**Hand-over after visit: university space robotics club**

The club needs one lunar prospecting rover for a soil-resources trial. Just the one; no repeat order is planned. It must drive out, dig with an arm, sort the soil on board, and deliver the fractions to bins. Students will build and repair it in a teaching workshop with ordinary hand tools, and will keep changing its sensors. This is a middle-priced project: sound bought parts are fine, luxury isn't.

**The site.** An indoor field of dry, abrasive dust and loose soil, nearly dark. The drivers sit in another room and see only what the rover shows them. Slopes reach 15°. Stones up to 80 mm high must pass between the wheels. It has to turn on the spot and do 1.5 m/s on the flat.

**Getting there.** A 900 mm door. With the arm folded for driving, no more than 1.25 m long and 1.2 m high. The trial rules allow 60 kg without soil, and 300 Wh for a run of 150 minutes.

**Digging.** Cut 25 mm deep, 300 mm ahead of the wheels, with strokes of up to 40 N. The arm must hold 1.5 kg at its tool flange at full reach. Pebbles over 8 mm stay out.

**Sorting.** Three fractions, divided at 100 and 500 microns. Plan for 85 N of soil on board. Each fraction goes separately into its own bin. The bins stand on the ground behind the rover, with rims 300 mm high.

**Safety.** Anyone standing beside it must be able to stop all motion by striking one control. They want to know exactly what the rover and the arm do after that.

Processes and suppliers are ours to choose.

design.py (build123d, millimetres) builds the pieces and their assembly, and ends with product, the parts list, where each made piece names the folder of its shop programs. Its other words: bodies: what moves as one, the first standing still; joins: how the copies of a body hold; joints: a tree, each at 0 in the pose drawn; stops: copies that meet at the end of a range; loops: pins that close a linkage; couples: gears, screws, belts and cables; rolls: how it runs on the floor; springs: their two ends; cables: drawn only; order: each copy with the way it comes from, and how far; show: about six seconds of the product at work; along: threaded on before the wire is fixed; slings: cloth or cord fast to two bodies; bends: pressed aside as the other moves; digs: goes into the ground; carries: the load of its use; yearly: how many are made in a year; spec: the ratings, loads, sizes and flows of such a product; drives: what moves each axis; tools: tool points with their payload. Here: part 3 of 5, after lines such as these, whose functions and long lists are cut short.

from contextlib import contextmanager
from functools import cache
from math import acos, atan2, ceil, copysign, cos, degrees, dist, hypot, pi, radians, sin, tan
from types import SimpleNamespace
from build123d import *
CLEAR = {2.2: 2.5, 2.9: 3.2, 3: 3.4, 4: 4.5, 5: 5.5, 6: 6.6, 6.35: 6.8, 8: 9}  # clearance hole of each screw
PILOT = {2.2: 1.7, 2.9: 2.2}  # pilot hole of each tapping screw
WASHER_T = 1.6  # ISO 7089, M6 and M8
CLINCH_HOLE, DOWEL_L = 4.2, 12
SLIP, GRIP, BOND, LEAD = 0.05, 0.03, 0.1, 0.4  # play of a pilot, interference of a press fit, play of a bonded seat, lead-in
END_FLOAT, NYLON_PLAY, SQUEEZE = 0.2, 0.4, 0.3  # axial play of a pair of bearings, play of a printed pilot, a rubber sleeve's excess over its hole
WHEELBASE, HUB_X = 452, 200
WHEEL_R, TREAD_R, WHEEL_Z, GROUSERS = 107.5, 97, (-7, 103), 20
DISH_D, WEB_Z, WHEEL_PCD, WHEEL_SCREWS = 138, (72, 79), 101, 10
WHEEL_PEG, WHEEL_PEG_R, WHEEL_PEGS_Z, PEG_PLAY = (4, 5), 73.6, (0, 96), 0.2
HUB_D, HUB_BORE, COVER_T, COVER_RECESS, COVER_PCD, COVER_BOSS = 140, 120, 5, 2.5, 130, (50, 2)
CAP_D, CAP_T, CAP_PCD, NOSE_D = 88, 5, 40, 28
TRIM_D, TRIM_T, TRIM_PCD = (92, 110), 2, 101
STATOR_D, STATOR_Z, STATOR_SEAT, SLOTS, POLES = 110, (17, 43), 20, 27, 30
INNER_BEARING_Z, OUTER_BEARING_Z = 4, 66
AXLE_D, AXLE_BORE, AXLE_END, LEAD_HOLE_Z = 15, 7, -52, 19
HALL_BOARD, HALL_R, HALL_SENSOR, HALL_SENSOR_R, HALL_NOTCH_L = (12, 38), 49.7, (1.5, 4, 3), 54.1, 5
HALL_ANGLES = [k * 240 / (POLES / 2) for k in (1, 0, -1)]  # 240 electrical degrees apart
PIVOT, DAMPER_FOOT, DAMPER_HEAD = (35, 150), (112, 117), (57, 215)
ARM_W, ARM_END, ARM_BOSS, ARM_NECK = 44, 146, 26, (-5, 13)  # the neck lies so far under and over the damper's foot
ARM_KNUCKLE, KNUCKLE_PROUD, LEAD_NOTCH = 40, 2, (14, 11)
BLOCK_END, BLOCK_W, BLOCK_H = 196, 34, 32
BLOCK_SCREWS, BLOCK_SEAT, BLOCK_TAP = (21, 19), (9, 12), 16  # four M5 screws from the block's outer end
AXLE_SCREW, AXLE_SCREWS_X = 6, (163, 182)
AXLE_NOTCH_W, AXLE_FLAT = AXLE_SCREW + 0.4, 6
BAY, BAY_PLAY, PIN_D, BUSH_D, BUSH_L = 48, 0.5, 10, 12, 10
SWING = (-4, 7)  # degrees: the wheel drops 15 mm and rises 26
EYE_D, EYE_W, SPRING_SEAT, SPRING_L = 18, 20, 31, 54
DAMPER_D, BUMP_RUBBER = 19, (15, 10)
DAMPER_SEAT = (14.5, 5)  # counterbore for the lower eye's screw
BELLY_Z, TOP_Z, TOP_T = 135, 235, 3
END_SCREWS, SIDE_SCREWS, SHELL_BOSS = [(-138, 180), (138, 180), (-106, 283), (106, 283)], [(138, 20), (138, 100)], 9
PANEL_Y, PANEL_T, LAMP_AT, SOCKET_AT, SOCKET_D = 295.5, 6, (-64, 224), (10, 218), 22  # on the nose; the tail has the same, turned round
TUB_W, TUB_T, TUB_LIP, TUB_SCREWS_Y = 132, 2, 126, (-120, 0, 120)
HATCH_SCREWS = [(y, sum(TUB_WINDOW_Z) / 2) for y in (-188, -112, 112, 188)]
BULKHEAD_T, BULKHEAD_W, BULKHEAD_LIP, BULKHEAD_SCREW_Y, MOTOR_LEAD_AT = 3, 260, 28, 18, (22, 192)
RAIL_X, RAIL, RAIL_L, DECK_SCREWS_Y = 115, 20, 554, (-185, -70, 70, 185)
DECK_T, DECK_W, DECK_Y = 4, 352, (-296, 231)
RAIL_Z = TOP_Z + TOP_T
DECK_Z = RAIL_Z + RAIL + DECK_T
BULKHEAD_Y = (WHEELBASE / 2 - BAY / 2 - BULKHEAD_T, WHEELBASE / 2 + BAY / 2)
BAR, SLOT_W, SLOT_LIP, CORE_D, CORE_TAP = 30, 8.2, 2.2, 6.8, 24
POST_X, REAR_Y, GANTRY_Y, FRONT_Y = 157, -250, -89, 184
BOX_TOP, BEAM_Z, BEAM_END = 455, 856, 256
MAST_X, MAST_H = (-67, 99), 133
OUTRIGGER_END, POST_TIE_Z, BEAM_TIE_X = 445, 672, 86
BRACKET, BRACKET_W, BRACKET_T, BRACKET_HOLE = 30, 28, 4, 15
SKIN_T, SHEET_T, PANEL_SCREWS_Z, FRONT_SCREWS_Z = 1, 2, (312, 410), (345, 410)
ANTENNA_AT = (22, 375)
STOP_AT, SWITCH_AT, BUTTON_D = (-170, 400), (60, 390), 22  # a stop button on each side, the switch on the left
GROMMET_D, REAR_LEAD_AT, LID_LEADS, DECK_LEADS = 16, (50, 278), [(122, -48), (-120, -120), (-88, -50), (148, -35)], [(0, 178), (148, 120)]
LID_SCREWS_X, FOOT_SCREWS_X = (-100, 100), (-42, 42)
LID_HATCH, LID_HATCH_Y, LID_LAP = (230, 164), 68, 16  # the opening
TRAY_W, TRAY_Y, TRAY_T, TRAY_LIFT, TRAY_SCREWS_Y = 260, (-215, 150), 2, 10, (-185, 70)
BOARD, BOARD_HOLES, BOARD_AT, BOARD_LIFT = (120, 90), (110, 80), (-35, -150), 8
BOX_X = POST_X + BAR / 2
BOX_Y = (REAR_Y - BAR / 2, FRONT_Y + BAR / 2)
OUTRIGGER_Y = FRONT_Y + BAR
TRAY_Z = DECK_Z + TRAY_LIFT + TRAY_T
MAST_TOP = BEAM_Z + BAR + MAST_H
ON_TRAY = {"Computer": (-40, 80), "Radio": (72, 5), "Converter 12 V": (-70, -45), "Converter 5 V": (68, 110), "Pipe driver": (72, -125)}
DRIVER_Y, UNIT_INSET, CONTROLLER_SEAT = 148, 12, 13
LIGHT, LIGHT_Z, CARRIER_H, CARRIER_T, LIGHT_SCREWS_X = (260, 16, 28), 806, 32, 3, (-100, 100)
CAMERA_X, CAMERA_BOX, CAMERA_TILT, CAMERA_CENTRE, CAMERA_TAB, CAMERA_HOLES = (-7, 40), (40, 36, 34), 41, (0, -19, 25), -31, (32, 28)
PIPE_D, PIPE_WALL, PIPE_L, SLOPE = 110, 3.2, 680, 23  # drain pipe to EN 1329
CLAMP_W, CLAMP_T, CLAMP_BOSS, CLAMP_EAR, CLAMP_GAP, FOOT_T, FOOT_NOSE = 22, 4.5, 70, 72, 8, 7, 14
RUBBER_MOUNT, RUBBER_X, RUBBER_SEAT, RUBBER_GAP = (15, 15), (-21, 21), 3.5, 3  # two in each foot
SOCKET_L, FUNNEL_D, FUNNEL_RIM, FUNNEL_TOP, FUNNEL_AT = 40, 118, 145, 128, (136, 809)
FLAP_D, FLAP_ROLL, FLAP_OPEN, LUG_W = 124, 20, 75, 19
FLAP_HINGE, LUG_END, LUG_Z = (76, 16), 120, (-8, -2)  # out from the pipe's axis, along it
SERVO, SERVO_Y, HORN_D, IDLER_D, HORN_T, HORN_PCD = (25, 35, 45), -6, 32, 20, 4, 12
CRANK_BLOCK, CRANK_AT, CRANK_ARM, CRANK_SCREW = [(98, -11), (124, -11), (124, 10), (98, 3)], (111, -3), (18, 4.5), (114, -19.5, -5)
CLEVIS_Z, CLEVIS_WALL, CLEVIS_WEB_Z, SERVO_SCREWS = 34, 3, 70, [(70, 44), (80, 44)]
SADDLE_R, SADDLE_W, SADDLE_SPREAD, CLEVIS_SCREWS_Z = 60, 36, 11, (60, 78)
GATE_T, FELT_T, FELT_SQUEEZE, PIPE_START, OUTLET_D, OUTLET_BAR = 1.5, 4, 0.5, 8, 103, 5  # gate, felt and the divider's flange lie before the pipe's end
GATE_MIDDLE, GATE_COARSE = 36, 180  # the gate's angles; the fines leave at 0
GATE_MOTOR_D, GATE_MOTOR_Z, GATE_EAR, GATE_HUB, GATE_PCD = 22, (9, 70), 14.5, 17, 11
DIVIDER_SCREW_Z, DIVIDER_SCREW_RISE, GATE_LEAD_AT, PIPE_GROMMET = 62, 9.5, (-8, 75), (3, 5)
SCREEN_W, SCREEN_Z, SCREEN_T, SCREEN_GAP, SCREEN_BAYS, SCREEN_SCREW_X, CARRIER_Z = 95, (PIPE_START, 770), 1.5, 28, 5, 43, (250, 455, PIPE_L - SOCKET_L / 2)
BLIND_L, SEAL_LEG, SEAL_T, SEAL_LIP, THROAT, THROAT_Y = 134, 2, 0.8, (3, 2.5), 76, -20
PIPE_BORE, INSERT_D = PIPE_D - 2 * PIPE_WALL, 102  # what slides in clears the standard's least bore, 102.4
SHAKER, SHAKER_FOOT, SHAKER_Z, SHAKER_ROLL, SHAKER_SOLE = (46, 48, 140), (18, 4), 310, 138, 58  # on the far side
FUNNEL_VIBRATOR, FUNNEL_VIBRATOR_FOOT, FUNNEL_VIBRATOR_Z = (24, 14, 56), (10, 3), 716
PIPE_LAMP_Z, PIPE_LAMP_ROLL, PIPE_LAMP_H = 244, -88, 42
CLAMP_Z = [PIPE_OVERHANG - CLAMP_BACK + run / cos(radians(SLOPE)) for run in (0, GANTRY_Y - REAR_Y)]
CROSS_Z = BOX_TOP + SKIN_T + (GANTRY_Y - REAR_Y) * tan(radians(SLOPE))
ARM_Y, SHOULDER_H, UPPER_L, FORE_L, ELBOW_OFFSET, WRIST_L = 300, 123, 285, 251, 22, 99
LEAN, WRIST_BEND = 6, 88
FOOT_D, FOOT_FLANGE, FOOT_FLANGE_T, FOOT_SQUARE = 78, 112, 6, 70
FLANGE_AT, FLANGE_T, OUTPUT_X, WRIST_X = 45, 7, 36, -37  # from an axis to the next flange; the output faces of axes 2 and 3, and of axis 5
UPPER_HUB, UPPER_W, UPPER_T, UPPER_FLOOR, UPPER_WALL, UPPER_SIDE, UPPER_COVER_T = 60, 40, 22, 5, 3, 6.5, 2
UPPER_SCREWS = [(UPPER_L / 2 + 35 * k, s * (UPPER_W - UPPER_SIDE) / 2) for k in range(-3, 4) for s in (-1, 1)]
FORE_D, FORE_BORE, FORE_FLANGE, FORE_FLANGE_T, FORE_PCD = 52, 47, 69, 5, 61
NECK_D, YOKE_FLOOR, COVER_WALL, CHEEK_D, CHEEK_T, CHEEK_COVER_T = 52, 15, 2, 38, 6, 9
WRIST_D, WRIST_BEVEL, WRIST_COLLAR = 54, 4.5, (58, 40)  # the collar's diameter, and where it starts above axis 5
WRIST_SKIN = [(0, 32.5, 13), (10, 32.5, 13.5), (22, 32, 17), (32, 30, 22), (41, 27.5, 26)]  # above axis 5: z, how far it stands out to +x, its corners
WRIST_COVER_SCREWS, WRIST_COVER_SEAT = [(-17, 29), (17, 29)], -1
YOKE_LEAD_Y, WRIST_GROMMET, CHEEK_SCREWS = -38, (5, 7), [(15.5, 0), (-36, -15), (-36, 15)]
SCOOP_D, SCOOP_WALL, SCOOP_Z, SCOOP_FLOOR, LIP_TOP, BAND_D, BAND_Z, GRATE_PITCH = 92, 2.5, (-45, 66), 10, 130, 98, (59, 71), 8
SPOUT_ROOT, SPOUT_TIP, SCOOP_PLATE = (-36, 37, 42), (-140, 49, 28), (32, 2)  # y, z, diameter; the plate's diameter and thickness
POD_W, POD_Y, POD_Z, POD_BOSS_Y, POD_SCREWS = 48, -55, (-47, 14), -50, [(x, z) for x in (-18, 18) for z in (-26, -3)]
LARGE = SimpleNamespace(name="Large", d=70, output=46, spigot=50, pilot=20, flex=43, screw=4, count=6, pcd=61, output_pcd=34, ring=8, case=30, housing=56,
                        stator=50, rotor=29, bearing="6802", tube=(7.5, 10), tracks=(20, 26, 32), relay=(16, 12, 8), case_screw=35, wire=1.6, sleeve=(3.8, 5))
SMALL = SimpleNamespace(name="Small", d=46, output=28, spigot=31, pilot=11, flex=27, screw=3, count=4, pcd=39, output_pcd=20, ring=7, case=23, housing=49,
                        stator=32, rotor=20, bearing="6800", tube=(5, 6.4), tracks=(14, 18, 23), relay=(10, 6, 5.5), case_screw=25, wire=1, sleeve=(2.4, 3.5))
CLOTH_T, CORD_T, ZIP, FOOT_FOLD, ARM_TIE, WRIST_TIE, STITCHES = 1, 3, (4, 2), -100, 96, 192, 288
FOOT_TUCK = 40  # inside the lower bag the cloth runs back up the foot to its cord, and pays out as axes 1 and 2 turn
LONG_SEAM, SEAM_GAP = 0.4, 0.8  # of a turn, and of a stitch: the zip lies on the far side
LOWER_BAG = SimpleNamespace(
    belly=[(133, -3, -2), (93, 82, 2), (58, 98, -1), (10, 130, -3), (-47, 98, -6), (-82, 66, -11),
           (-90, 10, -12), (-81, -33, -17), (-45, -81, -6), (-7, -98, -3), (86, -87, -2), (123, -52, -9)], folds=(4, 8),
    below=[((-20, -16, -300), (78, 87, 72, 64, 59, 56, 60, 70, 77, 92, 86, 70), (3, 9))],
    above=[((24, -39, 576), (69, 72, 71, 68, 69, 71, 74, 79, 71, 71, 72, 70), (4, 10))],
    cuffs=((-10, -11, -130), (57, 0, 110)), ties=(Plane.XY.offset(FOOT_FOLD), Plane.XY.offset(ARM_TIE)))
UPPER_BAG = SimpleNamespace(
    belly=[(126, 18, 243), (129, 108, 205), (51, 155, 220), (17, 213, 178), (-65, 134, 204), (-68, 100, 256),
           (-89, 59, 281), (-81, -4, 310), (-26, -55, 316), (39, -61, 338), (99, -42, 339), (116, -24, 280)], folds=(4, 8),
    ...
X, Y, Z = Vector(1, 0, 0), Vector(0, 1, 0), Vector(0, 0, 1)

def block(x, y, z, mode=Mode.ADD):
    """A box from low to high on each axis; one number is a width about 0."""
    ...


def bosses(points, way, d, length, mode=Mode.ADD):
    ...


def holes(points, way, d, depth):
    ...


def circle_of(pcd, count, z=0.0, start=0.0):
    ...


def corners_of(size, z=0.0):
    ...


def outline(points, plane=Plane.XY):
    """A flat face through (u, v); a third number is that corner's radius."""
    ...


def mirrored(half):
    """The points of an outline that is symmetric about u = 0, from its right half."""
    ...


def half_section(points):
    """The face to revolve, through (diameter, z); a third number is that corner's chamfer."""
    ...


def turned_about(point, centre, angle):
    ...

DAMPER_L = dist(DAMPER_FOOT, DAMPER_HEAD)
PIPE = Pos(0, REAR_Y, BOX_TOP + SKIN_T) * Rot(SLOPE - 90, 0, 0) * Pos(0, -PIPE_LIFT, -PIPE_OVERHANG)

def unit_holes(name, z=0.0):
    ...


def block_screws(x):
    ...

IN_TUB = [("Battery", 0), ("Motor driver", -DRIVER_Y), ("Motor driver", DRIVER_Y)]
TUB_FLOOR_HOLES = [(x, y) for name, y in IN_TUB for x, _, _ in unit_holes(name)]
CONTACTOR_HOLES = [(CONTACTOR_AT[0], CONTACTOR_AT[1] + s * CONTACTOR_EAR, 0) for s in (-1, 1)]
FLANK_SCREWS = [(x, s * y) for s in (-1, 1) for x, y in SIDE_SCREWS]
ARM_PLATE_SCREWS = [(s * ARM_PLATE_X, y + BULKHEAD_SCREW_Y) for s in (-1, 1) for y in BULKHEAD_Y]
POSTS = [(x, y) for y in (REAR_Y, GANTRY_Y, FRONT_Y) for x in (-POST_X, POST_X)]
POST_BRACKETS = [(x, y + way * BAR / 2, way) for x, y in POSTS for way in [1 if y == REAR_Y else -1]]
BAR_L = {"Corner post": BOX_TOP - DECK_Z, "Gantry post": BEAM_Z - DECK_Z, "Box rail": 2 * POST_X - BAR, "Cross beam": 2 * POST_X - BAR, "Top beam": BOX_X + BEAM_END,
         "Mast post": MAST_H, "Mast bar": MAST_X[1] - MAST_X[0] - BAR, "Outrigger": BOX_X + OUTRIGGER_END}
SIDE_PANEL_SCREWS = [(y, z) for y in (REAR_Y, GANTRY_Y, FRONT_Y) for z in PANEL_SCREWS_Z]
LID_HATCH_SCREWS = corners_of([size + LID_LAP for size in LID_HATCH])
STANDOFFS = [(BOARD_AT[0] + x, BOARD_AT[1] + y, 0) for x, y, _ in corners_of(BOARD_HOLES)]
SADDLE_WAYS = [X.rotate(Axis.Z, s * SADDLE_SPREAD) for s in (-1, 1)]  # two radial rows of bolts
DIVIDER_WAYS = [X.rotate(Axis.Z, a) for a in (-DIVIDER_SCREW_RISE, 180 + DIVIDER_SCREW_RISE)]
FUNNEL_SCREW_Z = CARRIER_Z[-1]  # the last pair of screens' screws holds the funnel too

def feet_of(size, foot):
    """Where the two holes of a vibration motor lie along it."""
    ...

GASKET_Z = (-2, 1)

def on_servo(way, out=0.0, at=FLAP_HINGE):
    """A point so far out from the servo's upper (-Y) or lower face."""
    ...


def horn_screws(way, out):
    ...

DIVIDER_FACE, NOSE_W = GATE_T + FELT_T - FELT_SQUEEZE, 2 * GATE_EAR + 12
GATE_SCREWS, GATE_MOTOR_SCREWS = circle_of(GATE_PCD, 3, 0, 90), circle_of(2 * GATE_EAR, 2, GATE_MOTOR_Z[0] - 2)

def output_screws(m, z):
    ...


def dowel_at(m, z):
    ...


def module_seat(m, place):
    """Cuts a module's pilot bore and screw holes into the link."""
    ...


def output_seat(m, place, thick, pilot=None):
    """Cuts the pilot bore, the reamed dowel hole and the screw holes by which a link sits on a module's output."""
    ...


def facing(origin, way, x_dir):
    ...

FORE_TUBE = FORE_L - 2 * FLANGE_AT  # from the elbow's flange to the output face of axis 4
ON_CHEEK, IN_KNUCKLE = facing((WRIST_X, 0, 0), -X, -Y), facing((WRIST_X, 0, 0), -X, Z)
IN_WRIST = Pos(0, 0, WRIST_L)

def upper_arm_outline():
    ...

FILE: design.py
def make_upper_arm():
    """A channel beside both modules, which its cover closes to a box; the bus runs in it from one hollow output to the other."""
    with BuildPart() as arm:
        extrude(upper_arm_outline(), UPPER_T)
        with BuildSketch(Plane.XY.offset(UPPER_FLOOR)) as channel:
            with Locations((0, 0), (UPPER_L, 0)):
                Circle(UPPER_HUB / 2 - UPPER_WALL)
            with Locations((UPPER_L / 2, 0)):
                Rectangle(UPPER_L, UPPER_W - 2 * UPPER_SIDE)
            fillet([v for v in channel.vertices() if abs(abs(v.Y) + UPPER_SIDE - UPPER_W / 2) < 0.01], 8)
        extrude(amount=UPPER_T, mode=Mode.SUBTRACT)
        for x in (0, UPPER_L):
            output_seat(LARGE, Pos(x, 0, 0), UPPER_FLOOR)
        holes([(*p, UPPER_T) for p in UPPER_SCREWS], -Z, 3, 10)
    return arm.part


def make_upper_arm_cover():
    with BuildPart() as cover:
        extrude(upper_arm_outline(), UPPER_COVER_T)
        holes([(*p, 0) for p in UPPER_SCREWS], Z, CLEAR[3], UPPER_COVER_T)
    return cover.part


def make_forearm():
    """A flanged tube; the module of axis 4 goes in from behind."""
    top, under = FORE_TUBE - 1, FORE_TUBE - SMALL.ring
    with BuildPart() as forearm:
        revolve(half_section([(FORE_BORE, -1.8), (FORE_D - SLIP, -1.8, 0.3), (FORE_D - SLIP, 0), (FORE_FLANGE, 0, 0.3), (FORE_FLANGE, FORE_FLANGE_T, LEAD), (FORE_D, FORE_FLANGE_T), (FORE_D, top, 1),
                              (SMALL.spigot, top, LEAD), (SMALL.spigot, under), (FORE_BORE, under)]), Axis.Z)
        module_seat(SMALL, Pos(0, 0, FORE_TUBE))
        holes(circle_of(FORE_PCD, 4, 0, 45), Z, CLEAR[4], FORE_FLANGE_T)
    return forearm.part


# Yoke and wrist work in the soil, outside the sleeve. Two covers, bedded in sealant, close them, and no lead comes out
ON_ROLL, WRIST_BACK, CHEEK_X = facing((0, -FLANGE_AT, 0), Y, X), WRIST_X + SMALL.ring, WRIST_X - CHEEK_T
YOKE_BORE, YOKE_PILOT_L = (SMALL.pilot - 0.3, 11), 3


def cheek(inset=0):
    """The yoke's outline along axis 5, so much smaller, on the cheek's outer face."""
    r, heel = CHEEK_D / 2 - inset, (NECK_D / 2 - inset, YOKE_FLOOR - FLANGE_AT)
    tangent = turned_about((r, 0), (0, 0), degrees(atan2(heel[1], heel[0]) + acos(r / hypot(*heel))))
    with BuildSketch(mode=Mode.PRIVATE) as side:
        Circle(r)
        add(outline(mirrored([(heel[0], inset - FLANGE_AT), heel, tangent])))
    return Plane.ZY.offset(-CHEEK_X) * side.face()


def make_yoke():
    """An angle: its neck sits on axis 4, its cheek on the output of axis 5. The bus turns in the neck and leaves through the cheek."""
    with BuildPart() as yoke:
        extrude(cheek(), CHEEK_T, dir=X)
        with BuildSketch(Plane(ON_ROLL)):
            Circle(NECK_D / 2)
            Rectangle(-WRIST_X, NECK_D, align=(Align.MAX, Align.CENTER))
        extrude(amount=YOKE_FLOOR)
        output_seat(SMALL, ON_CHEEK, CHEEK_T)
        output_seat(SMALL, ON_ROLL, YOKE_FLOOR, YOKE_PILOT_L)
        holes([ON_ROLL.position], Y, *YOKE_BORE)
        holes([(ON_ROLL * Pos(p)).position for p in output_screws(SMALL, YOKE_FLOOR)], -Y, 2 * SMALL.screw, SMALL.screw)
        holes([(CHEEK_X, YOKE_LEAD_Y, 0)], X, WRIST_GROMMET[1], -CHEEK_X)
        holes([(CHEEK_X, *p) for p in CHEEK_SCREWS], X, 3, 9)
    return yoke.part


def make_wrist():
    """An angle: its back holds the module of axis 5, and the ring at its top that of axis 6."""
    top, under = WRIST_L - 1, WRIST_L - SMALL.ring
    with BuildPart() as wrist:
        with BuildSketch(Plane.YZ.offset(WRIST_BACK)):
            Circle(WRIST_D / 2)
            Rectangle(WRIST_D, top, align=(Align.CENTER, Align.MIN))
        extrude(amount=1 - SMALL.ring)
        with BuildSketch(Plane.XY.offset(under)):
            Circle(WRIST_D / 2)
            Rectangle(-WRIST_BACK, WRIST_D, align=(Align.MAX, Align.CENTER))
        extrude(amount=top - under)
        for s in (-1, 1):  # the bevels clear the scoop's skirt
            with Locations(Pos(WRIST_X + 1, s * WRIST_D / 2) * Rot(0, 0, 45)):
                Box(hypot(WRIST_BEVEL, WRIST_BEVEL), hypot(WRIST_BEVEL, WRIST_BEVEL), 2 * WRIST_L, mode=Mode.SUBTRACT)
        module_seat(SMALL, IN_KNUCKLE)
        module_seat(SMALL, IN_WRIST)
        holes([(WRIST_BACK, *p) for p in WRIST_COVER_SCREWS], -X, 3, SMALL.ring)
    return wrist.part


def wrist_body(wall):
    """Round under axis 5, it flows up into the barrel of axis 6; it runs on past the wrist's back."""
    r, back = WRIST_D / 2 - wall, WRIST_BACK - 2 - wall
    plans = [outline([(back, -r), (out - wall, -r, corner - wall), (out - wall, r, corner - wall), (back, r)], Plane.XY.offset(z)) for z, out, corner in WRIST_SKIN]
    _, out, corner = WRIST_SKIN[0]
    with BuildPart(mode=Mode.PRIVATE) as body:
        loft(plans)
        revolve(outline([(back, 0), (back, -r), (out - wall, -r, corner - wall), (out - wall, 0)]), Axis.X, 180)
        extrude(plans[-1], WRIST_L - SMALL.ring - WRIST_SKIN[-1][0], dir=Z)
    return body.part


def make_wrist_cover():
    """One smooth housing over both modules; it slides on along axis 5, and its two screws lie deep between them."""
    spots, (collar, start) = [(WRIST_BACK - 5, *p) for p in WRIST_COVER_SCREWS], WRIST_COLLAR
    with BuildPart(mode=Mode.PRIVATE) as room:
        add(wrist_body(COVER_WALL))
        holes(spots, X, 9, 80)
    with BuildPart() as cover:
        add(wrist_body(0))
        revolve(half_section([(0, start), (collar, start, 1), (collar, WRIST_L - SMALL.ring), (0, WRIST_L - SMALL.ring)]), Axis.Z)
        add(room.part, mode=Mode.SUBTRACT)
        split(bisect_by=Plane.YZ.offset(WRIST_BACK))
        holes(spots, X, CLEAR[3], 80)
        holes([(WRIST_COVER_SEAT, *p) for p in WRIST_COVER_SCREWS], X, 6.2, 40)
    return cover.part


def make_cheek_cover():
    """Over the bus, from the hole in the yoke's neck to the hollow output of axis 5."""
    spots = [(CHEEK_X, *p) for p in CHEEK_SCREWS]
    with BuildPart() as cover:
        extrude(cheek(), CHEEK_COVER_T, dir=-X)
        chamfer(cover.edges().group_by(Axis.X)[0], 0.6)
        extrude(cheek(COVER_WALL), CHEEK_COVER_T - 1.5, dir=-X, mode=Mode.SUBTRACT)
        bosses(spots, -X, 6.6, CHEEK_COVER_T - 1)
        holes(spots, -X, CLEAR[3], CHEEK_COVER_T)
    return cover.part


LIP_SCREW_Z, SCOOP_LEAD_Z = BAND_Z[0] + 3.5, 4.5


def spout(wall):
    with BuildPart() as cone:
        for y, z, d in (SPOUT_ROOT, SPOUT_TIP):
            with BuildSketch(Plane((0, y, z), z_dir=Y)):
                Circle(d / 2 - wall)
        loft()
    return cone.part


def make_scoop():
    """A cup on the tool flange, with a skirt over the wrist and a spout to pour by."""
    bore = SCOOP_D - 2 * SCOOP_WALL
    with BuildPart() as scoop:
        bosses([(0, 0, SCOOP_Z[0])], Z, SCOOP_D, SCOOP_Z[1] - SCOOP_Z[0])
        add(spout(0))
        bosses([(x, POD_BOSS_Y, z) for x, z in POD_SCREWS], Y, 7, 12)
        with BuildSketch(Plane.XY.offset(SCOOP_FLOOR)):
            Circle(bore / 2)
            with Locations((-bore / 2, 0), (bore / 2, 0)):
                Circle(4.5, mode=Mode.SUBTRACT)
        extrude(amount=SCOOP_Z[1], mode=Mode.SUBTRACT)
        holes([(0, 0, 0)], -Z, bore, -SCOOP_Z[0])
        add(spout(2), mode=Mode.SUBTRACT)
        for side in (X, -X):
            holes([side * SCOOP_D / 2 + Z * LIP_SCREW_Z], -side, PILOT[2.9], 9)
        holes([(x, POD_BOSS_Y, z) for x, z in POD_SCREWS], Y, PILOT[2.9], 8.5)
        holes([(0, 0, 0)], Z, SMALL.pilot + NYLON_PLAY, SCOOP_LEAD_Z + 3)
        holes([(0, 0, SCOOP_LEAD_Z)], -Y, 5, SCOOP_D / 2)  # the vibrator's lead
        holes(output_screws(SMALL, 0), Z, CLEAR[3], SCOOP_FLOOR)
        holes(dowel_at(SMALL, 0), Z, SMALL.screw + NYLON_PLAY, DOWEL_L / 2 + END_FLOAT)
    return scoop.part


def make_scoop_plate():
    """Spreads the four screws' load over the nylon floor."""
    with BuildPart() as plate:
        bosses([(0, 0, 0)], Z, *SCOOP_PLATE)
        holes(output_screws(SMALL, 0), Z, CLEAR[3], SCOOP_PLATE[1])
    return plate.part

def make_scoop_lip():
    """The slanted blade, bevelled inside, on a band, with the grate that keeps stones out."""
    bore, r = SCOOP_D - 2 * SCOOP_WALL, SCOOP_D / 2
    with BuildPart() as lip:
        revolve(half_section([(SCOOP_D + 0.4, BAND_Z[0]), (BAND_D, BAND_Z[0]), (BAND_D, BAND_Z[1], 1), (SCOOP_D, BAND_Z[1]), (SCOOP_D, LIP_TOP + 2), (SCOOP_D - 1.6, LIP_TOP + 2), (bore, LIP_TOP - 22),
                              (bore, SCOOP_Z[1]), (SCOOP_D + 0.4, SCOOP_Z[1])]), Axis.Z)
        with BuildSketch(Plane.YZ.offset(-r - 5)):
            with BuildLine():
                ThreePointArc((-r + 9, BAND_Z[1] + 1), (3, LIP_TOP - 19), (r + 4, LIP_TOP))
                Polyline((r + 4, LIP_TOP), (r + 4, LIP_TOP + 5), (-r - 4, LIP_TOP + 5), (-r - 4, BAND_Z[1] + 1), (-r + 9, BAND_Z[1] + 1))
            make_face()
        extrude(amount=2 * r + 10, dir=X, mode=Mode.SUBTRACT)
        with BuildSketch(Plane.XY.offset(SCOOP_Z[1])):
            with GridLocations(GRATE_PITCH, 0, 10, 1):
                Rectangle(2.5, SCOOP_D)
            Circle(r - 1, mode=Mode.INTERSECT)
        extrude(amount=BAND_Z[1] - SCOOP_Z[1])
        for side in (X, -X):
            holes([side * (r - 1) + Z * LIP_SCREW_Z], side, CLEAR[2.9], 6)
    return lip.part


VIBRATOR, POD_SEAT = (7, 25), POD_Y + 2.5


def make_pod():
    """Covers the scoop's vibrator."""
    with BuildPart() as pod:
        block(POD_W, (POD_Y, -36), POD_Z)
        fillet(pod.edges().filter_by(Axis.Z).group_by(Axis.Y)[0], 4)
        holes([(0, 0, -50)], Z, SCOOP_D, 100)
        block(VIBRATOR[0] + 3, (POD_Y + 1.5 + VIBRATOR[0] / 2, 0), (POD_Z[0] + 8, POD_Z[1] - 6), Mode.SUBTRACT)
        holes([(0, POD_Y + 1.5 + VIBRATOR[0] / 2, POD_Z[0] + 8)], Z, VIBRATOR[0] + BOND, POD_Z[1] - POD_Z[0] - 14)
        holes([(x, POD_BOSS_Y, z) for x, z in POD_SCREWS], Y, 7 + 3 * NYLON_PLAY, 20)
        holes([(x, POD_Y, z) for x, z in POD_SCREWS], Y, CLEAR[2.9] + NYLON_PLAY, 20)
        holes([(x, POD_Y, z) for x, z in POD_SCREWS], Y, 6.4, POD_SEAT - POD_Y)
    return pod.part


def make_vibrator():
    with BuildPart() as motor:
        bosses([(0, 0, 0)], Z, *VIBRATOR)
    return motor.part


# ================================================================ dust sleeve: two bags, sewn from flat cloth and gathered by three cords
# The cloth is cut in tiers, whose seams lie in the sleeve's cross folds
def round_about(values, turn):
    """A smooth closed curve along the values; turn runs from 0 to 1."""
    k, f = divmod(turn * len(values), 1)
    a, b, c, d = [values[(int(k) + i) % len(values)] for i in (-1, 0, 1, 2)]
    return (a * (1 - f) ** 3 + b * (4 - 6 * f ** 2 + 3 * f ** 3) + c * (1 + 3 * f + 3 * f ** 2 - 3 * f ** 3) + d * f ** 3) / 6


def gather(depth, count, turn):
    """Unevenly spaced waves round a seam."""
    return depth * sin(2 * pi * count * turn + sin(4 * pi * turn + count))


def tiers_of(bag):
    """Each tier's two edges, from the lower tie to the upper; the cloth runs straight from a point of one to its fellow on the other."""
    turns = [LONG_SEAM + k / (STITCHES + SEAM_GAP) for k in range(STITCHES + 1)]
    middle = sum(map(Vector, bag.belly), Vector()) / len(bag.belly)
    belly = [round_about([Vector(p) for p in bag.belly], turn) for turn in turns]
    belly = [p + (p - middle).normalized() * gather(*bag.folds, turn) for p, turn in zip(belly, turns)]
    down, up = [belly], [belly]
    for seams, tiers, cuff, tie in zip((down, up), (bag.below, bag.above), map(Vector, bag.cuffs), bag.ties):
        for tip, lengths, gathers in tiers:
            seams.append([p + (Vector(tip) - p).normalized() * (round_about(lengths, turn) + gather(*gathers, turn)) for p, turn in zip(seams[-1], turns)])
        seams.append([p + (cuff - p) * ((tie.origin - p).dot(tie.z_dir) / (cuff - p).dot(tie.z_dir)) for p in seams[-1]])
    seams = down[::-1] + up[1:]
    return list(zip(seams, seams[1:]))


def tucked(tiers, rise):
    """Adds a straight tier that is turned in from the lowest edge."""
    fold = tiers[0][0]
    return [([p + rise for p in fold], fold), *tiers]


FOOT_AXIS = Z.rotate(Axis.X, -LEAN)
LOWER_TIERS = dict(zip(("Foot tuck", "Foot cuff", "Base tier", "Shoulder tier", "Lower waist cuff"), tucked(tiers_of(LOWER_BAG), FOOT_AXIS * FOOT_TUCK)))
UPPER_TIERS = dict(zip(("Upper waist cuff", "Arm tier", "Blouse tier", "Elbow tier", "Forearm tier", "Wrist cuff"), tiers_of(UPPER_BAG)))
TIERS = LOWER_TIERS | UPPER_TIERS


def cloth_tier(name):
    """The cloth lies half its thickness to each side of the straight lines between its two edges."""
    (low, high), marks = TIERS[name], list(range(0, STITCHES + 1, 2))
    outward = [(low[min(k + 1, STITCHES)] - low[max(k - 1, 0)]).cross(high[k] - low[k]).normalized() * CLOTH_T / 2 for k in marks]
    rims = [Edge.make_spline([seam[k] + n * side for k, n in zip(marks, outward)], parameters=marks) for seam, side in ((low, 1), (high, 1), (high, -1), (low, -1))]
    ends = [Face(Wire.make_polygon([rim @ end for rim in rims])) for end in (0, 1)]
    with BuildPart() as tier:
        add(Solid(Shell([Face.make_surface_from_curves(rims[k - 1], rims[k]) for k in range(4)] + ends)).fix())
    return tier.part


def make_foot_tuck():
    return cloth_tier("Foot tuck")


def make_foot_cuff():
    return cloth_tier("Foot cuff")


def make_base_tier():
    return cloth_tier("Base tier")


def make_shoulder_tier():
    return cloth_tier("Shoulder tier")


def make_lower_waist_cuff():
    return cloth_tier("Lower waist cuff")


def make_upper_waist_cuff():
    return cloth_tier("Upper waist cuff")


def make_arm_tier():
    return cloth_tier("Arm tier")


def make_blouse_tier():
    return cloth_tier("Blouse tier")


def make_elbow_tier():
    return cloth_tier("Elbow tier")


def make_forearm_tier():
    return cloth_tier("Forearm tier")


def make_wrist_cuff():
    return cloth_tier("Wrist cuff")


def make_zip(tiers):
    """Shuts a bag's long seam from tie to tie."""
    outward = [(low[0] - low[-1]).cross(high[0] - low[0]).normalized() for low, high in tiers.values()]
    mitres = [(a + b) / (1 + a.dot(b)) for a, b in zip(outward[:1] + outward, outward + outward[-1:])]
    edges = [low for low, _ in tiers.values()] + [list(tiers.values())[-1][1]]
    seam = [(edge[0] + edge[-1]) / 2 for edge in edges]
    corners = [(u * ZIP[0] / 2, 0.4 * CLOTH_T + v * ZIP[1]) for u, v in ((-1, 0), (1, 0), (1, 1), (-1, 1))]
    sections = [Wire.make_polygon([p + (edge[0] - edge[-1]).normalized() * u + mitre * v for u, v in corners]) for p, edge, mitre in zip(seam, edges, mitres)]
    sides = [Face.make_surface_from_curves(a, b) for below, above in zip(sections, sections[1:]) for a, b in zip(below.edges(), above.edges())]
    with BuildPart() as coil:
        add(Solid(Shell([*sides, Face(sections[0]), Face(sections[-1])])).fix())
    return coil.part


def cord(collar, way):
    """Drawcord, wound up to the size of the collar that it is sewn to."""
    centre = sum(collar, Vector()) / len(collar)
    return Solid.extrude(Face(Wire([Edge.make_spline([p + (p - centre).normalized() * 0.5 for p in collar[:-1:4]], periodic=True)])), way * CORD_T)


def make_foot_cord():
    with BuildPart() as tie:
        add(cord(TIERS["Foot tuck"][0], Z))
        holes([(0, 0, 0)], -FOOT_AXIS, FOOT_D, SHOULDER_H)
    return tie.part


def make_arm_cord():
    with BuildPart() as tie:
        add(cord(TIERS["Upper waist cuff"][0], -Z))
        add(cord(TIERS["Lower waist cuff"][1], Z))
        block((OUTPUT_X, OUTPUT_X + UPPER_T + UPPER_COVER_T), UPPER_W, (0, UPPER_L), Mode.SUBTRACT)
    return tie.part


def make_wrist_cord():
    with BuildPart() as tie:
        add(cord(TIERS["Wrist cuff"][1], Y))
        holes([(0, 0, UPPER_L + ELBOW_OFFSET)], Y, FORE_D, FORE_L)
    return tie.part


# ================================================================ where each copy lies, what it moves with, and the order of assembly
WORLD = Location()
places, bodies, joins, order = {}, {"frame": []}, [], []
joints, loops, stops, couples, springs, drives, cables, slings, bends = [], [], [], [], [], [], [], [], []
benches, nut_steps, bar_places = [order], {}, {}


def point(frame, *p):
    return [round(v, 4) for v in (frame * Pos(*p)).position]


def heading(frame, way):
    return [round(v, 6) for v in (frame * Pos(way)).position - frame.position]


def new(name, place, body):
    places.setdefault(name, []).append(place)
    copy = f"{name}-{len(places[name])}"
    bodies.setdefault(body, []).append(copy)
    return copy


def step(put, frame=WORLD, way=Z, travel=40):
    benches[-1].append({"put": put, "from": heading(frame, way), "travel": travel} if benches[-1] else {"put": put})


def put(name, place, body="frame", way=Z, travel=40):
    """One copy, which comes in along its own axis `way`."""
    copy = new(name, place, body)
    step([copy], place, way, travel)
    return copy


@contextmanager
def aside(name, frame=WORLD, way=Z, travel=60):
    """What is put inside is built on a bench of its own, and then goes in as one."""
    benches.append([])
    yield
    steps = benches.pop()
    benches[-1].append({"group": name, "steps": steps})
    step([f"@{name}"], frame, way, travel)


def several(name, frame, spots, way, body="frame", travel=30):
    made = [new(name, frame * Location(Plane(p, z_dir=way)), body) for p in spots]
    step(made, frame, way, travel)
    return made


def screws(name, frame, spots, way, body="frame", sunk=0):
    """Heads bear at the spots, and look along `way`."""
    return several(name, frame, spots, way, body, float(name.rpartition("x")[2]) + 2 + sunk)


def put_bar(name, start, along, frame=WORLD, way=Z, travel=60, ends=False):
    """An extrusion; its slot nuts are slid in first, and a box rail gets the screws that the posts' slots catch."""
    place = Location(Plane(start, x_dir=X if along == Z else Y, z_dir=along))
    with aside(f"{name} {len(places.get(name, [])) + 1}", frame, way, travel):
        copy = put(name, place)
        nut_steps[copy], bar_places[copy] = (benches[-1], []), place
        for z, out in ((-SLOT_LIP, -Z), (BAR_L[name] + SLOT_LIP, Z)) if ends else ():
            screws("Button screw M8x20", place, [(0, 0, z)], out)
    return copy


def slot_nut(bar_copy, spot, way):
    bench, nuts = nut_steps[bar_copy]
    along = Plane(bar_places[bar_copy]).z_dir
    if not nuts:
        bench.insert(1, {"put": nuts, "from": list(along), "travel": BAR_L[bar_copy.rpartition("-")[0]] + 10})
    nuts.append(new("Slot nut", facing(spot, way, along), "frame"))


def slot_screws(spots, way, thick, washers=False):
    """M6 screws through something `thick` into slot nuts; a spot is a bar, and a point on its face."""
    for bar_copy, spot in spots:
        slot_nut(bar_copy, spot, way)
    if washers:
        several("Washer M6", WORLD, [Vector(spot) + way * thick for _, spot in spots], way)
        thick += WASHER_T
    length = 2 * ceil((thick + 6.2) / 2)
    screws(f"Button screw M6x{length}", WORLD, [Vector(spot) + way * thick for _, spot in spots], way, sunk=BRACKET - thick)


def put_bracket(name, corner, first, along_first, second, along_second):
    """An angle bracket in the corner between two bars; None stands for the deck."""
    put(name, facing(corner, along_second, along_first), way=X + Z, travel=20)
    for bar_copy, along, way in ((first, along_first, along_second), (second, along_second, along_first)):
        spot = Vector(corner) + along * BRACKET_HOLE
        if bar_copy:
            slot_screws([(bar_copy, spot)], way, BRACKET_T)
        else:
            screws("Button screw M6x16", WORLD, [spot + way * BRACKET_T], way, sunk=BRACKET)
            several("Lock nut M6", WORLD, [spot - way * DECK_T], -way)


def put_grommets(sheet, wall, frame, spots, way):
    joins.extend([grommet, sheet, "snap"] for grommet in several(f"Grommet for {wall} mm", frame, spots, way, travel=15))


def put_clinch_nuts(sheet, frame, spots, way):
    joins.extend([nut, sheet, "press"] for nut in several("Clinch nut", frame, spots, way, travel=10))


def put_bearing(number, place, outer_body, inner_body, way, travel):
    rings = [new(f"Bearing {number} outer ring", place, outer_body), new(f"Bearing {number} inner ring", place, inner_body)]
    step(rings, place, way, travel)
    return rings


def put_fitting(name, place, nut, wall):
    """A lamp, socket or switch from outside, and its nut from inside."""
    copy = put(name, place, travel=45)
    put(nut, place * Pos(0, 0, -wall) * Rot(180, 0, 0), travel=45)
    return copy


def hinge(name, on, moves, frame, at, axis, **more):
    joints.append({"name": name, "type": "hinge", "on": on, "moves": moves, "at": point(frame, *at), "axis": heading(frame, axis), **more})


def along_xz(start, end):
    """A frame at (x, z) = start, with its z toward end."""
    return Pos(start[0], 0, start[1]) * Rot(0, degrees(atan2(end[0] - start[0], end[1] - start[1])), 0)


# ---------------------------------------------------------------- chassis
TURNED = Rot(0, 0, 180)
CORNERS = {f"{end} {side}": Pos(0, y * WHEELBASE / 2, 0) * turn for end, y in (("rear", -1), ("front", 1)) for side, turn in (("left", TURNED), ("right", WORLD))}
ON_AXLE = Pos(HUB_X, 0, WHEEL_R) * Rot(0, 90, 0)

put("Top plate", Pos(0, 0, TOP_Z))
rails = several("Deck rail", WORLD, [(x, 0, RAIL_Z) for x in (-RAIL_X, RAIL_X)], Z)
put("Arm plate", Pos(0, 0, RAIL_Z))
for end in (TURNED, WORLD):
    for y in BULKHEAD_Y:
        bulkhead = put("Bulkhead", end * Pos(0, y, 0), way=-Z)
        put_grommets(bulkhead, BULKHEAD_T, end, [(s * MOTOR_LEAD_AT[0], y, MOTOR_LEAD_AT[1]) for s in (-1, 1)], -Y)
        screws("Cap screw M5x16", end, [(x, y + BULKHEAD_SCREW_Y, TOP_Z - BULKHEAD_T) for x in (-RAIL_X, RAIL_X)], -Z)
screws("Cap screw M5x12", WORLD, [(x, y, TOP_Z - BULKHEAD_T) for x, y in ARM_PLATE_SCREWS], -Z)

swing_arms = {}
for name, corner in CORNERS.items():
    arm, body, rod = f"{name} arm", f"{name} damper", f"{name} damper rod"
    strut = corner * along_xz(DAMPER_FOOT, DAMPER_HEAD)
    with aside(f"{name} suspension", corner, -Z, 130):
        swing_arms[name] = put("Swing arm", corner, arm)
        for way in (Y, -Y):
            bush, = several("Bush", corner, [Vector(PIVOT[0], 0, PIVOT[1]) + way * ARM_W / 2], way, arm)
            joins.append([bush, swing_arms[name], "press"])
        put("Axle block", corner, arm, X)
        screws("Cap screw M5x50", corner, block_screws(BLOCK_END - BLOCK_SEAT[1]), X, arm, BLOCK_SEAT[1])
        several("Pivot pin", corner, [(PIVOT[0], 0, PIVOT[1])], Y, travel=BAY + 5)
        with aside(f"{name} damper unit", strut, Z, 40):
            damper = [new("Damper body", strut, body), new("Damper rod", strut, rod)]
            spring = new("Spring", strut * Pos(0, 0, SPRING_SEAT), body)
            rubber = new("Bump rubber", strut * Pos(0, 0, SPRING_SEAT + SPRING_L - 4 - BUMP_RUBBER[1]), rod)
            step([*damper, spring, rubber])
            bends.append([rubber, damper[0]])
            several("Pivot pin", corner, [(DAMPER_HEAD[0], 0, DAMPER_HEAD[1])], Y, travel=BAY + 5)
        screws("Button screw M8x40", corner, [(DAMPER_FOOT[0], ARM_W / 2 + KNUCKLE_PROUD - DAMPER_SEAT[1], DAMPER_FOOT[1])], Y, arm, DAMPER_SEAT[1])
    for way in (Y, -Y):
        screws("Button screw M6x12", corner, [Vector(x, 0, z) + way * (BAY / 2 + BULKHEAD_T) for x, z in (PIVOT, DAMPER_HEAD)], way)
    hinge(f"{name} swing", "frame", arm, corner, (PIVOT[0], 0, PIVOT[1]), -Y, range=list(SWING))
    hinge(f"{name} damper head", "frame", rod, strut, (0, 0, DAMPER_L), Y)
    joints.append({"name": f"{name} damper stroke", "type": "slide", "on": rod, "moves": body, "at": point(strut, 0, 0, SPRING_SEAT), "axis": heading(strut, -Z)})
    loops.append({"between": [body, arm], "at": point(strut, 0, 0, 0), "axis": heading(strut, Y)})
    stops += [{"joint": f"{name} swing", "at": at, "between": damper} for at in SWING]
    springs.append({"copy": spring, "from": [body, point(strut, 0, 0, SPRING_SEAT)], "to": [rod, point(strut, 0, 0, SPRING_SEAT + SPRING_L)]})

CONTROLLER = Pos(0, 0, TOP_Z) * Rot(0, 180, 0)
put("Base controller", CONTROLLER)
screws("Cap screw M3x16", CONTROLLER, unit_holes("Base controller", CONTROLLER_SEAT), Z, sunk=3)
put("Contactor", Pos(0, 0, TOP_Z), way=-Z)
screws("Button screw M3x6", Pos(0, 0, TOP_Z - 2), CONTACTOR_HOLES, -Z)
TUB_UNITS = [Pos(0, y, BELLY_Z + TUB_T) * (TURNED if y < 0 else WORLD) for _, y in IN_TUB]
with aside("battery tub", WORLD, -Z, 120):
    tub = put("Tub", WORLD)
    for side in (TURNED, WORLD):
        put_clinch_nuts(tub, side, [(TUB_W / 2 - TUB_T, y, z) for y, z in HATCH_SCREWS], -X)
    for (name, _), place in zip(IN_TUB, TUB_UNITS):
        put(name, place, travel=110)
    screws("Button screw M4x8", WORLD, [(x, y, BELLY_Z) for x, y in TUB_FLOOR_HOLES], -Z)
screws("Cap screw M5x16", WORLD, [(x, y, TOP_Z - TUB_T) for x in (-RAIL_X, RAIL_X) for y in TUB_SCREWS_Y], -Z)
for end, name, lit in ((TURNED, "tail", "Power button"), (WORLD, "nose", "Panel lamp")):
    with aside(name, end, Y, 140):
        put("Tail shell" if name == "tail" else "End shell", end)
        for fitting, (x, z), nut in ((lit, LAMP_AT, "Thin nut M12"), ("Panel socket", SOCKET_AT, "Ring nut")):
            put_fitting(fitting, end * facing((x, PANEL_Y, z), Y, Z), nut, PANEL_T)
    screws("Cap screw M3x12", end, [(x, y, TOP_Z - SHELL_BOSS) for x, y in END_SCREWS], -Z, sunk=50)
TAIL_LAMP = facing((-RAIL_X, -RAIL_L / 2, RAIL_Z + RAIL / 2), -Y, X)
joins.append([put("Tail lamp", TAIL_LAMP), rails[0], "glue"])

# ---------------------------------------------------------------- hub motors and wheels
wheels = []
for name, corner in CORNERS.items():
    hub, arm, turning = corner * ON_AXLE, f"{name} arm", f"{name} wheel"
    with aside(f"{name} motor", hub, Z, 60):
        with aside(f"{name} stator"):
            axle = put("Axle", hub, arm)
            sleeve = put("Axle sleeve", hub * facing((0, AXLE_BORE / 2 + 1, LEAD_HOLE_Z), Y, X), arm, travel=15)
            stator = [new("Hub stator", hub, arm), new("Hub winding", hub, arm)]
            step(stator, hub, -Z, 110)
            sensors = [put("Hall sensor", hub * Rot(0, 0, 90 + a), arm, X, 10) for a in HALL_ANGLES]
            hall = put("Hall board", hub * Rot(0, 0, 90) * Pos(HALL_R, 0, STATOR_Z[0] - 4) * Rot(180, 0, 0), arm)
        with aside(f"{name} can", hub, Z, 80):
            shell = put("Hub shell", hub, turning)
            outer = put_bearing("6001", hub * Pos(0, 0, OUTER_BEARING_Z), turning, arm, -Z, 80)
            magnets = put("Hub magnet ring", hub, turning, -Z, 50)
        with aside(f"{name} motor cover", hub, -Z, 80):
            cover = put("Hub cover", hub, turning)
            inner = put_bearing("6002", hub * Pos(0, 0, INNER_BEARING_Z), turning, arm, Z, 20)
            put("Trim ring", hub * Pos(0, 0, COVER_RECESS - TRIM_T), turning, -Z)
            screws("Button screw M3x6", hub, circle_of(TRIM_PCD, 3, COVER_RECESS - TRIM_T), -Z, turning)
        screws("Button screw M3x12", hub, circle_of(COVER_PCD, 6), -Z, turning)
        put("Hub cap", hub, turning)
        screws("Button screw M3x10", hub, circle_of(CAP_PCD, 3, WEB_Z[1] + CAP_T), Z, turning)
    screws(f"Cap screw M{AXLE_SCREW}x12", corner, [(x, AXLE_FLAT + 12, WHEEL_R) for x in AXLE_SCREWS_X], Y, arm)  # their tips bear, with 1 mm to spare under the heads
    joins += [[stator[0], axle, "press"], [sleeve, axle, "press"], [hall, stator[1], "glue"], [magnets, shell, "glue"],
              [outer[0], shell, "press"], [inner[0], cover, "press"]]
    joins += [[sensor, other, how] for sensor in sensors for other, how in ((stator[0], "glue"), (hall, "solder"))]
    joints.append({"name": f"{name} wheel", "type": "hinge", "on": arm, "moves": turning, "at": point(hub, 0, 0, 0), "axis": [-1, 0, 0]})
    drives.append({"joint": f"{name} wheel", "by": [stator[0], magnets], "rated": 7, "peak": 15, "speed": 1600, "brake": False})

# The leads of motors, nose and tail are plugged in through the tub's windows, before these are shut
for side in (TURNED, WORLD):
    put("Tub hatch", side * facing((TUB_W / 2, 0, 0), X, Y), travel=20)
    screws("Button screw M3x6", side, [(TUB_W / 2 + SKIN_T, y, z) for y, z in HATCH_SCREWS], X)
    for half in ("Side shell", "Mirrored side shell"):
        order.append({"put": [new(half, side, "frame")], "path": [heading(side, X * 20), heading(side, Z * -120)]})
    screws("Cap screw M3x12", side, [(x, y, TOP_Z - SHELL_BOSS) for x, y in FLANK_SCREWS], -Z, sunk=50)
for name, corner in CORNERS.items():
    wheels.append([f"{name} wheel"])
    for turn in (-90, 90):
        half = corner * ON_AXLE * Rot(0, 0, turn + 180 / GROUSERS)
        wheels[-1].append(new("Wheel half", half, f"{name} wheel"))
        order.append({"put": wheels[-1][-1:], "path": [heading(half, Y * (WHEEL_PEG[1] + 1)), heading(half, Z * 115)]})
        screws("Cap screw M3x12", half, circle_of(WHEEL_PCD, WHEEL_SCREWS, WEB_Z[1], 180 / GROUSERS)[:WHEEL_SCREWS // 2], Z, f"{name} wheel")

# ---------------------------------------------------------------- box
with aside("box frame"):
    deck = put("Deck", Pos(0, 0, DECK_Z - DECK_T))
    put_grommets(deck, DECK_T, WORLD, [(*p, DECK_Z) for p in DECK_LEADS], Z)
    posts = {(x, y): put_bar("Gantry post" if y == GANTRY_Y else "Corner post", (x, y, DECK_Z), Z) for x, y in POSTS}
    screws("Button screw M8x20", WORLD, [(x, y, DECK_Z - DECK_T) for x, y in POSTS], -Z)
    for (x, y, way), post in zip(POST_BRACKETS, posts.values()):
        put_bracket("Angle bracket", (x, y, DECK_Z), None, Y * way, post, Z)
    rear_rail, front_rail = [put_bar("Box rail", (BAR / 2 - POST_X, y, BOX_TOP - BAR / 2), X, ends=True) for y in (REAR_Y, FRONT_Y)]
screws("Button screw M5x16", WORLD, [(x, y, DECK_Z) for x in (-RAIL_X, RAIL_X) for y in DECK_SCREWS_Y if y not in TRAY_SCREWS_Y], Z)
TRAY_SPOTS = [(x, y) for x in (-RAIL_X, RAIL_X) for y in TRAY_SCREWS_Y]
several("Spacer", WORLD, [(x, y, DECK_Z) for x, y in TRAY_SPOTS], Z)
POWER_BOARD = Pos(*BOARD_AT, TRAY_Z - TRAY_T + BOARD_LIFT)
with aside("electronics", WORLD, Z, 200):
    tray = put("Tray", Pos(0, 0, TRAY_Z - TRAY_T))
    for spot in STANDOFFS:
        joins.append([put("Standoff", Pos(0, 0, TRAY_Z - TRAY_T) * Pos(spot), way=-Z), tray, "press"])
    for name, (x, y) in ON_TRAY.items():
        put(name, Pos(x, y, TRAY_Z))
        screws("Button screw M4x8", Pos(x, y, 0), unit_holes(name, TRAY_Z - TRAY_T), -Z)
    put("Power board", POWER_BOARD)
    screws("Button screw M3x6", POWER_BOARD, corners_of(BOARD_HOLES, 1.6), Z)
screws("Button screw M5x25", WORLD, [(x, y, TRAY_Z) for x, y in TRAY_SPOTS], Z)

OUTRIGGER_TOP = DECK_Z + BAR
outrigger = put_bar("Outrigger", (-BOX_X, OUTRIGGER_Y, DECK_Z + BAR / 2), X, way=Y)
for x in (-POST_X, POST_X):
    put_bracket("Black angle bracket", (x, BOX_Y[1], OUTRIGGER_TOP), outrigger, Y, posts[x, FRONT_Y], Z)

RIGHT_PANEL, LEFT_PANEL = facing((BOX_X, 0, 0), X, Y), facing((-BOX_X - SHEET_T, 0, 0), X, Y)
# The rear and right panels are bonded to the posts with elastic acrylic tape; the box opens by the left panel and the lid's hatch
with aside("rear panel", WORLD, -Y, 20):
    panel = put("Rear panel", facing((0, BOX_Y[0], 0), -Y, X))
    put_grommets(panel, SKIN_T, WORLD, [(REAR_LEAD_AT[0], BOX_Y[0] - SKIN_T, REAR_LEAD_AT[1])], -Y)
joins += [[panel, posts[x, REAR_Y], "glue"] for x in (-POST_X, POST_X)]
put("Front panel", facing((0, BOX_Y[1] + SHEET_T, 0), -Y, X), way=-Z, travel=40)
slot_screws([(posts[x, FRONT_Y], (x, BOX_Y[1], z)) for x in (-POST_X, POST_X) for z in FRONT_SCREWS_Z], Y, SHEET_T, washers=True)
with aside("right panel", WORLD, X, 60):
    panel = put("Right panel", RIGHT_PANEL)
    put_fitting("Antenna", RIGHT_PANEL * Pos(*ANTENNA_AT, SHEET_T), "Thin nut M6", SHEET_T)
    put_fitting("Stop button", RIGHT_PANEL * Pos(*STOP_AT, SHEET_T), "Ring nut", SHEET_T)
joins += [[panel, posts[POST_X, y], "glue"] for y in (REAR_Y, GANTRY_Y, FRONT_Y)]
with aside("left panel", WORLD, -X, 60):
    put("Left panel", LEFT_PANEL)
    for name, at in (("Stop button", STOP_AT), ("Main switch", SWITCH_AT)):
        put_fitting(name, LEFT_PANEL * Pos(*at) * Rot(180, 0, 0), "Ring nut", SHEET_T)
slot_screws([(posts[-POST_X, y], (-BOX_X, y, z)) for y, z in SIDE_PANEL_SCREWS], -X, SHEET_T)
with aside("lid", WORLD, Z, BEAM_Z - BOX_TOP + 10):
    lid = put("Lid", Pos(0, 0, BOX_TOP))
    put_clinch_nuts(lid, Pos(0, LID_HATCH_Y, BOX_TOP), LID_HATCH_SCREWS, -Z)
    put("Lid hatch", Pos(0, LID_HATCH_Y, BOX_TOP + SKIN_T))
    screws("Button screw M3x6", Pos(0, LID_HATCH_Y, BOX_TOP + 2 * SKIN_T), LID_HATCH_SCREWS, Z)
slot_screws([(front_rail, (x, FRONT_Y, BOX_TOP)) for x in LID_SCREWS_X], Z, SKIN_T)
put_grommets(lid, SKIN_T, WORLD, [(*p, BOX_TOP + SKIN_T) for p in LID_LEADS], Z)

cross_beam = put_bar("Cross beam", (BAR / 2 - POST_X, GANTRY_Y, CROSS_Z - BAR / 2), X, way=Y)
for s in (-1, 1):
    put_bracket("Black angle bracket", (s * (POST_X - BAR / 2), GANTRY_Y, CROSS_Z), cross_beam, -X * s, posts[s * POST_X, GANTRY_Y], Z)

# ---------------------------------------------------------------- pipe
CLAMPS = [PIPE * Pos(0, 0, z) for z in CLAMP_Z]
lower_clamps = []
for clamp, bar_copy, y, top, under in zip(CLAMPS, (rear_rail, cross_beam), (REAR_Y, GANTRY_Y), (BOX_TOP, CROSS_Z), (SKIN_T, 0)):
    with aside(f"foot on {bar_copy}"):
        foot = Pos(0, y, top + under)
        put("Clamp foot", foot)
        several("Rubber mount", foot, [(x, 0, FOOT_T) for x in RUBBER_X], Z)
        screws("Button screw M4x8", foot, [(x, 0, FOOT_T - RUBBER_SEAT) for x in RUBBER_X], -Z, sunk=4)
        put("Clamp block", foot)
        screws("Button screw M4x8", foot, [(x, 0, FOOT_T + RUBBER_MOUNT[1] + RUBBER_SEAT) for x in RUBBER_X], Z, sunk=8)
        lower_clamps.append(put("Lower clamp", clamp, way=-Y))
        several("Washer M8", clamp, [(0, CLAMP_BOSS + FOOT_NOSE, 0)], Y)
        screws("Cap screw M8x25", clamp, [(0, CLAMP_BOSS + FOOT_NOSE + WASHER_T, 0)], Y)
    slot_screws([(bar_copy, (x, y, top)) for x in FOOT_SCREWS_X], Z, FOOT_T + under, washers=True)

FLAP = PIPE * Rot(0, 0, FLAP_ROLL)
ON_SHAKER = PIPE * Rot(0, 0, SHAKER_ROLL - 90) * Pos(0, 0, SHAKER_Z)
ON_FUNNEL = PIPE * Pos(0, FUNNEL_D / 2 + 3, FUNNEL_VIBRATOR_Z)
PIPE_LAMP = PIPE * Rot(0, 0, PIPE_LAMP_ROLL) * Pos(0, 0, PIPE_LAMP_Z)

with aside("pipe unit", PIPE, -Y, 200):
    pipe = put("Pipe", PIPE)
    put("Clevis", FLAP, way=X)
    for way in SADDLE_WAYS:
        for z in CLEVIS_SCREWS_Z[::-1]:  # each nut is led in from the pipe's low end
            screws("Button screw M4x14", FLAP, [way * SADDLE_R + Z * z], way)
            nut = new("Lock nut M4", FLAP * facing(way * (PIPE_BORE / 2 - 0.15) + Z * z, -way, Z), "frame")
            benches[-1].append({"put": [nut], "path": [heading(FLAP, way * -20), heading(FLAP, Z * (-z - 20))]})
    put("Shaker saddle", ON_SHAKER, way=Y)
    put("Shaker", ON_SHAKER * Pos(0, SHAKER_SOLE, 0), way=Y)
    for z in feet_of(SHAKER, SHAKER_FOOT)[::-1]:
        screws("Button screw M6x20", ON_SHAKER, [(0, SHAKER_SOLE + SHAKER_FOOT[1], z)], Y)
        for name, y in (("Washer M6", PIPE_BORE / 2 - 0.35), ("Lock nut M6", PIPE_BORE / 2 - 0.35 - WASHER_T)):
            benches[-1].append({"put": [new(name, ON_SHAKER * facing((0, y, z), -Y, Z), "frame")], "path": [heading(ON_SHAKER, Y * -30), heading(ON_SHAKER, Z * (-SHAKER_Z - z - 20))]})
    with aside("screens", PIPE, Z, PIPE_L + 10):
        for y, name, thick in ((SCREEN_GAP / 2 + SCREEN_T, "Fine mesh", 0.2), (-SCREEN_GAP / 2, "Coarse mesh", 0.6)):
            flat = PIPE * facing((0, y, 0), -Y, X)
            frame_copy = put("Screen frame", flat)
            joins.append([put(name, flat * Pos(0, 0, SCREEN_T)), frame_copy, "glue"])
            for s in (1, -1):
                edge = facing((s * SCREEN_W / 2, y - SCREEN_T / 2, sum(SCREEN_Z) / 2), Z * s * y, X * s)
                joins.append([put("Edge seal", PIPE * edge, way=X, travel=10), frame_copy, "glue"])
            if y > 0:
                step([new("Screen carrier", PIPE * Pos(0, 0, z) * turn, "frame") for z in CARRIER_Z for turn in (WORLD, TURNED)], PIPE, -Y)
            screws("Tapping screw 2.2x6.5", flat, [(s * SCREEN_SCREW_X, z, 0 if y > 0 else SCREEN_T) for s in (-1, 1) for z in CARRIER_Z], -Z if y > 0 else Z)
    for side in (X, -X):
        screws("Tapping screw 2.9x13", PIPE, [side * PIPE_D / 2 + Z * z for z in CARRIER_Z[:-1]], side)
    with aside("outlet", PIPE, -Z, BLIND_L):
        divider = put("Outlet divider", PIPE)
        gate_drive = [new("Gate motor", PIPE, "frame"), new("Gate hub", PIPE, "gate")]
        step(gate_drive, PIPE, -Z, 80)
        screws("Tapping screw 2.2x6.5", PIPE, GATE_MOTOR_SCREWS, -Z, sunk=5)
        joins.append([put("Gate felt", PIPE * Pos(0, 0, DIVIDER_FACE - FELT_T), way=-Z), divider, "glue"])
        put("Gate", PIPE, "gate", -Z)
        screws("Button screw M3x6", PIPE, GATE_SCREWS, -Z, "gate")
    for way in DIVIDER_WAYS:
        screws("Tapping screw 2.9x13", PIPE, [way * PIPE_D / 2 + Z * DIVIDER_SCREW_Z], way)
    joins.append([put("Pipe grommet", PIPE * facing((-INSERT_D / 2, *GATE_LEAD_AT), -X, Z)), pipe, "press"])
    step([new("Funnel", WORLD, "frame")], PIPE, Z, 150)
    for side in (X, -X):
        screws("Tapping screw 2.9x19", PIPE, [side * FUNNEL_D / 2 + Z * FUNNEL_SCREW_Z], side)
    put("Funnel vibrator", ON_FUNNEL, way=Y)
    screws("Tapping screw 2.9x9.5", ON_FUNNEL, [(0, FUNNEL_VIBRATOR_FOOT[1], z) for z in feet_of(FUNNEL_VIBRATOR, FUNNEL_VIBRATOR_FOOT)], Y)
    joins.append([put("Pipe lamp", PIPE_LAMP, way=X), pipe, "glue"])
    servo = [new("Servo case", FLAP, "frame"), new("Servo horn", FLAP, "flap")]
    step(servo, FLAP, -Z, 60)
    for way, out in ((-Y, CLEVIS_WALL), (Y, CLEVIS_WALL + 0.1)):
        screws("Button screw M3x8", FLAP, [on_servo(way, out, at) for at in SERVO_SCREWS], way)
    with aside("flap", FLAP, -Z, 40):
        flap = put("Flap", FLAP, "flap")
        joins.append([put("Flap gasket", FLAP * Pos(0, 0, GASKET_Z[0]), "flap"), flap, "glue"])
        put("Flap crank", FLAP, "flap", X)
        screws("Tapping screw 2.9x19", FLAP, [CRANK_SCREW], -Y, "flap", 12)
    for way in (Y, -Y):
        screws("Button screw M3x8", FLAP, horn_screws(way, HORN_T + CRANK_ARM[1]), way, "flap")
for clamp, lower in zip(CLAMPS, lower_clamps):
    upper = put("Upper clamp", clamp * TURNED, way=Y, travel=70)
    screws("Cap screw M6x20", clamp, [(x, -CLAMP_GAP / 2 - 2.5, 0) for x in (-CLAMP_EAR, CLAMP_EAR)], -Y)
    joins += [[lower, pipe, "clamp"], [upper, pipe, "clamp"]]
hinge("flap", "frame", "flap", FLAP, (FLAP_HINGE[0], SERVO_Y, FLAP_HINGE[1]), -Y, range=[0, FLAP_OPEN])
drives.append({"joint": "flap", "by": servo, "rated": 1.6, "peak": 4.9, "speed": 150, "brake": False})  # the gate holds the two coarser fractions back and the lid the fines, so the servo keeps pressing it on the foam ring
hinge("gate", "frame", "gate", PIPE, (0, 0, GATE_MOTOR_Z[0]), Z, range=[-GATE_MIDDLE, GATE_COARSE], after={"flap": FLAP_OPEN})
drives.append({"joint": "gate", "by": gate_drive, "rated": 1, "peak": 1.5, "speed": 90, "brake": False})

# ---------------------------------------------------------------- gantry, lights and sensors
BEAM_TOP = BEAM_Z + BAR
beam = put_bar("Top beam", (-BOX_X, GANTRY_Y, BEAM_Z + BAR / 2), X)
for s in (-1, 1):
    put_bracket("Black angle bracket", (s * (POST_X - BAR / 2), GANTRY_Y, BEAM_Z), beam, -X * s, posts[s * POST_X, GANTRY_Y], -Z)
mast_posts = [put_bar("Mast post", (x, GANTRY_Y, BEAM_TOP), Z) for x in MAST_X]
mast_bar = put_bar("Mast bar", (MAST_X[0] + BAR / 2, GANTRY_Y, MAST_TOP - BAR / 2), X)
for s, x, post in zip((-1, 1), MAST_X, mast_posts):
    put_bracket("Black angle bracket", (x + s * BAR / 2, GANTRY_Y, BEAM_TOP), beam, X * s, post, Z)
    put_bracket("Angle bracket", (x - s * BAR / 2, GANTRY_Y, MAST_TOP - BAR), mast_bar, -X * s, post, -Z)
for bar_copy, far in ((beam, False), (beam, True), (outrigger, False), (outrigger, True)):
    end = Pos(0, 0, BAR_L[bar_copy.rpartition("-")[0]]) if far else Rot(180, 0, 0)
    joins.append([put("End cap", bar_places[bar_copy] * end), bar_copy, "press"])
for bar_copy, along in ((posts[-POST_X, GANTRY_Y], POST_TIE_Z - DECK_Z), (cross_beam, BAR_L["Cross beam"] / 2 + BEAM_TIE_X)):
    tie = new("Cable tie", bar_places[bar_copy] * Pos(0, 0, along), "frame")
    order.append({"put": [tie], "in_place": "tied"})
    joins.append([tie, bar_copy, "tie"])

CARRIER = facing((0, GANTRY_Y - BAR / 2, LIGHT_Z), -Y, X)
with aside("light", CARRIER):
    put("Light carrier", CARRIER)
    light = [new(name, CARRIER * Pos(0, 0, CARRIER_T), "frame") for name in ("Light bar", "Light lens")]
    step(light, CARRIER)
    joins.append([*light, "glue"])
    screws("Button screw M4x8", CARRIER, [(x, 0, 0) for x in LIGHT_SCREWS_X], -Z)
slot_screws([(posts[x, GANTRY_Y], (x, GANTRY_Y - BAR / 2, LIGHT_Z)) for x in (-POST_X, POST_X)], -Y, CARRIER_T, washers=True)

CAMERAS = [Pos(x, GANTRY_Y, MAST_TOP) * turn for x, turn in zip(CAMERA_X, (WORLD, TURNED))]
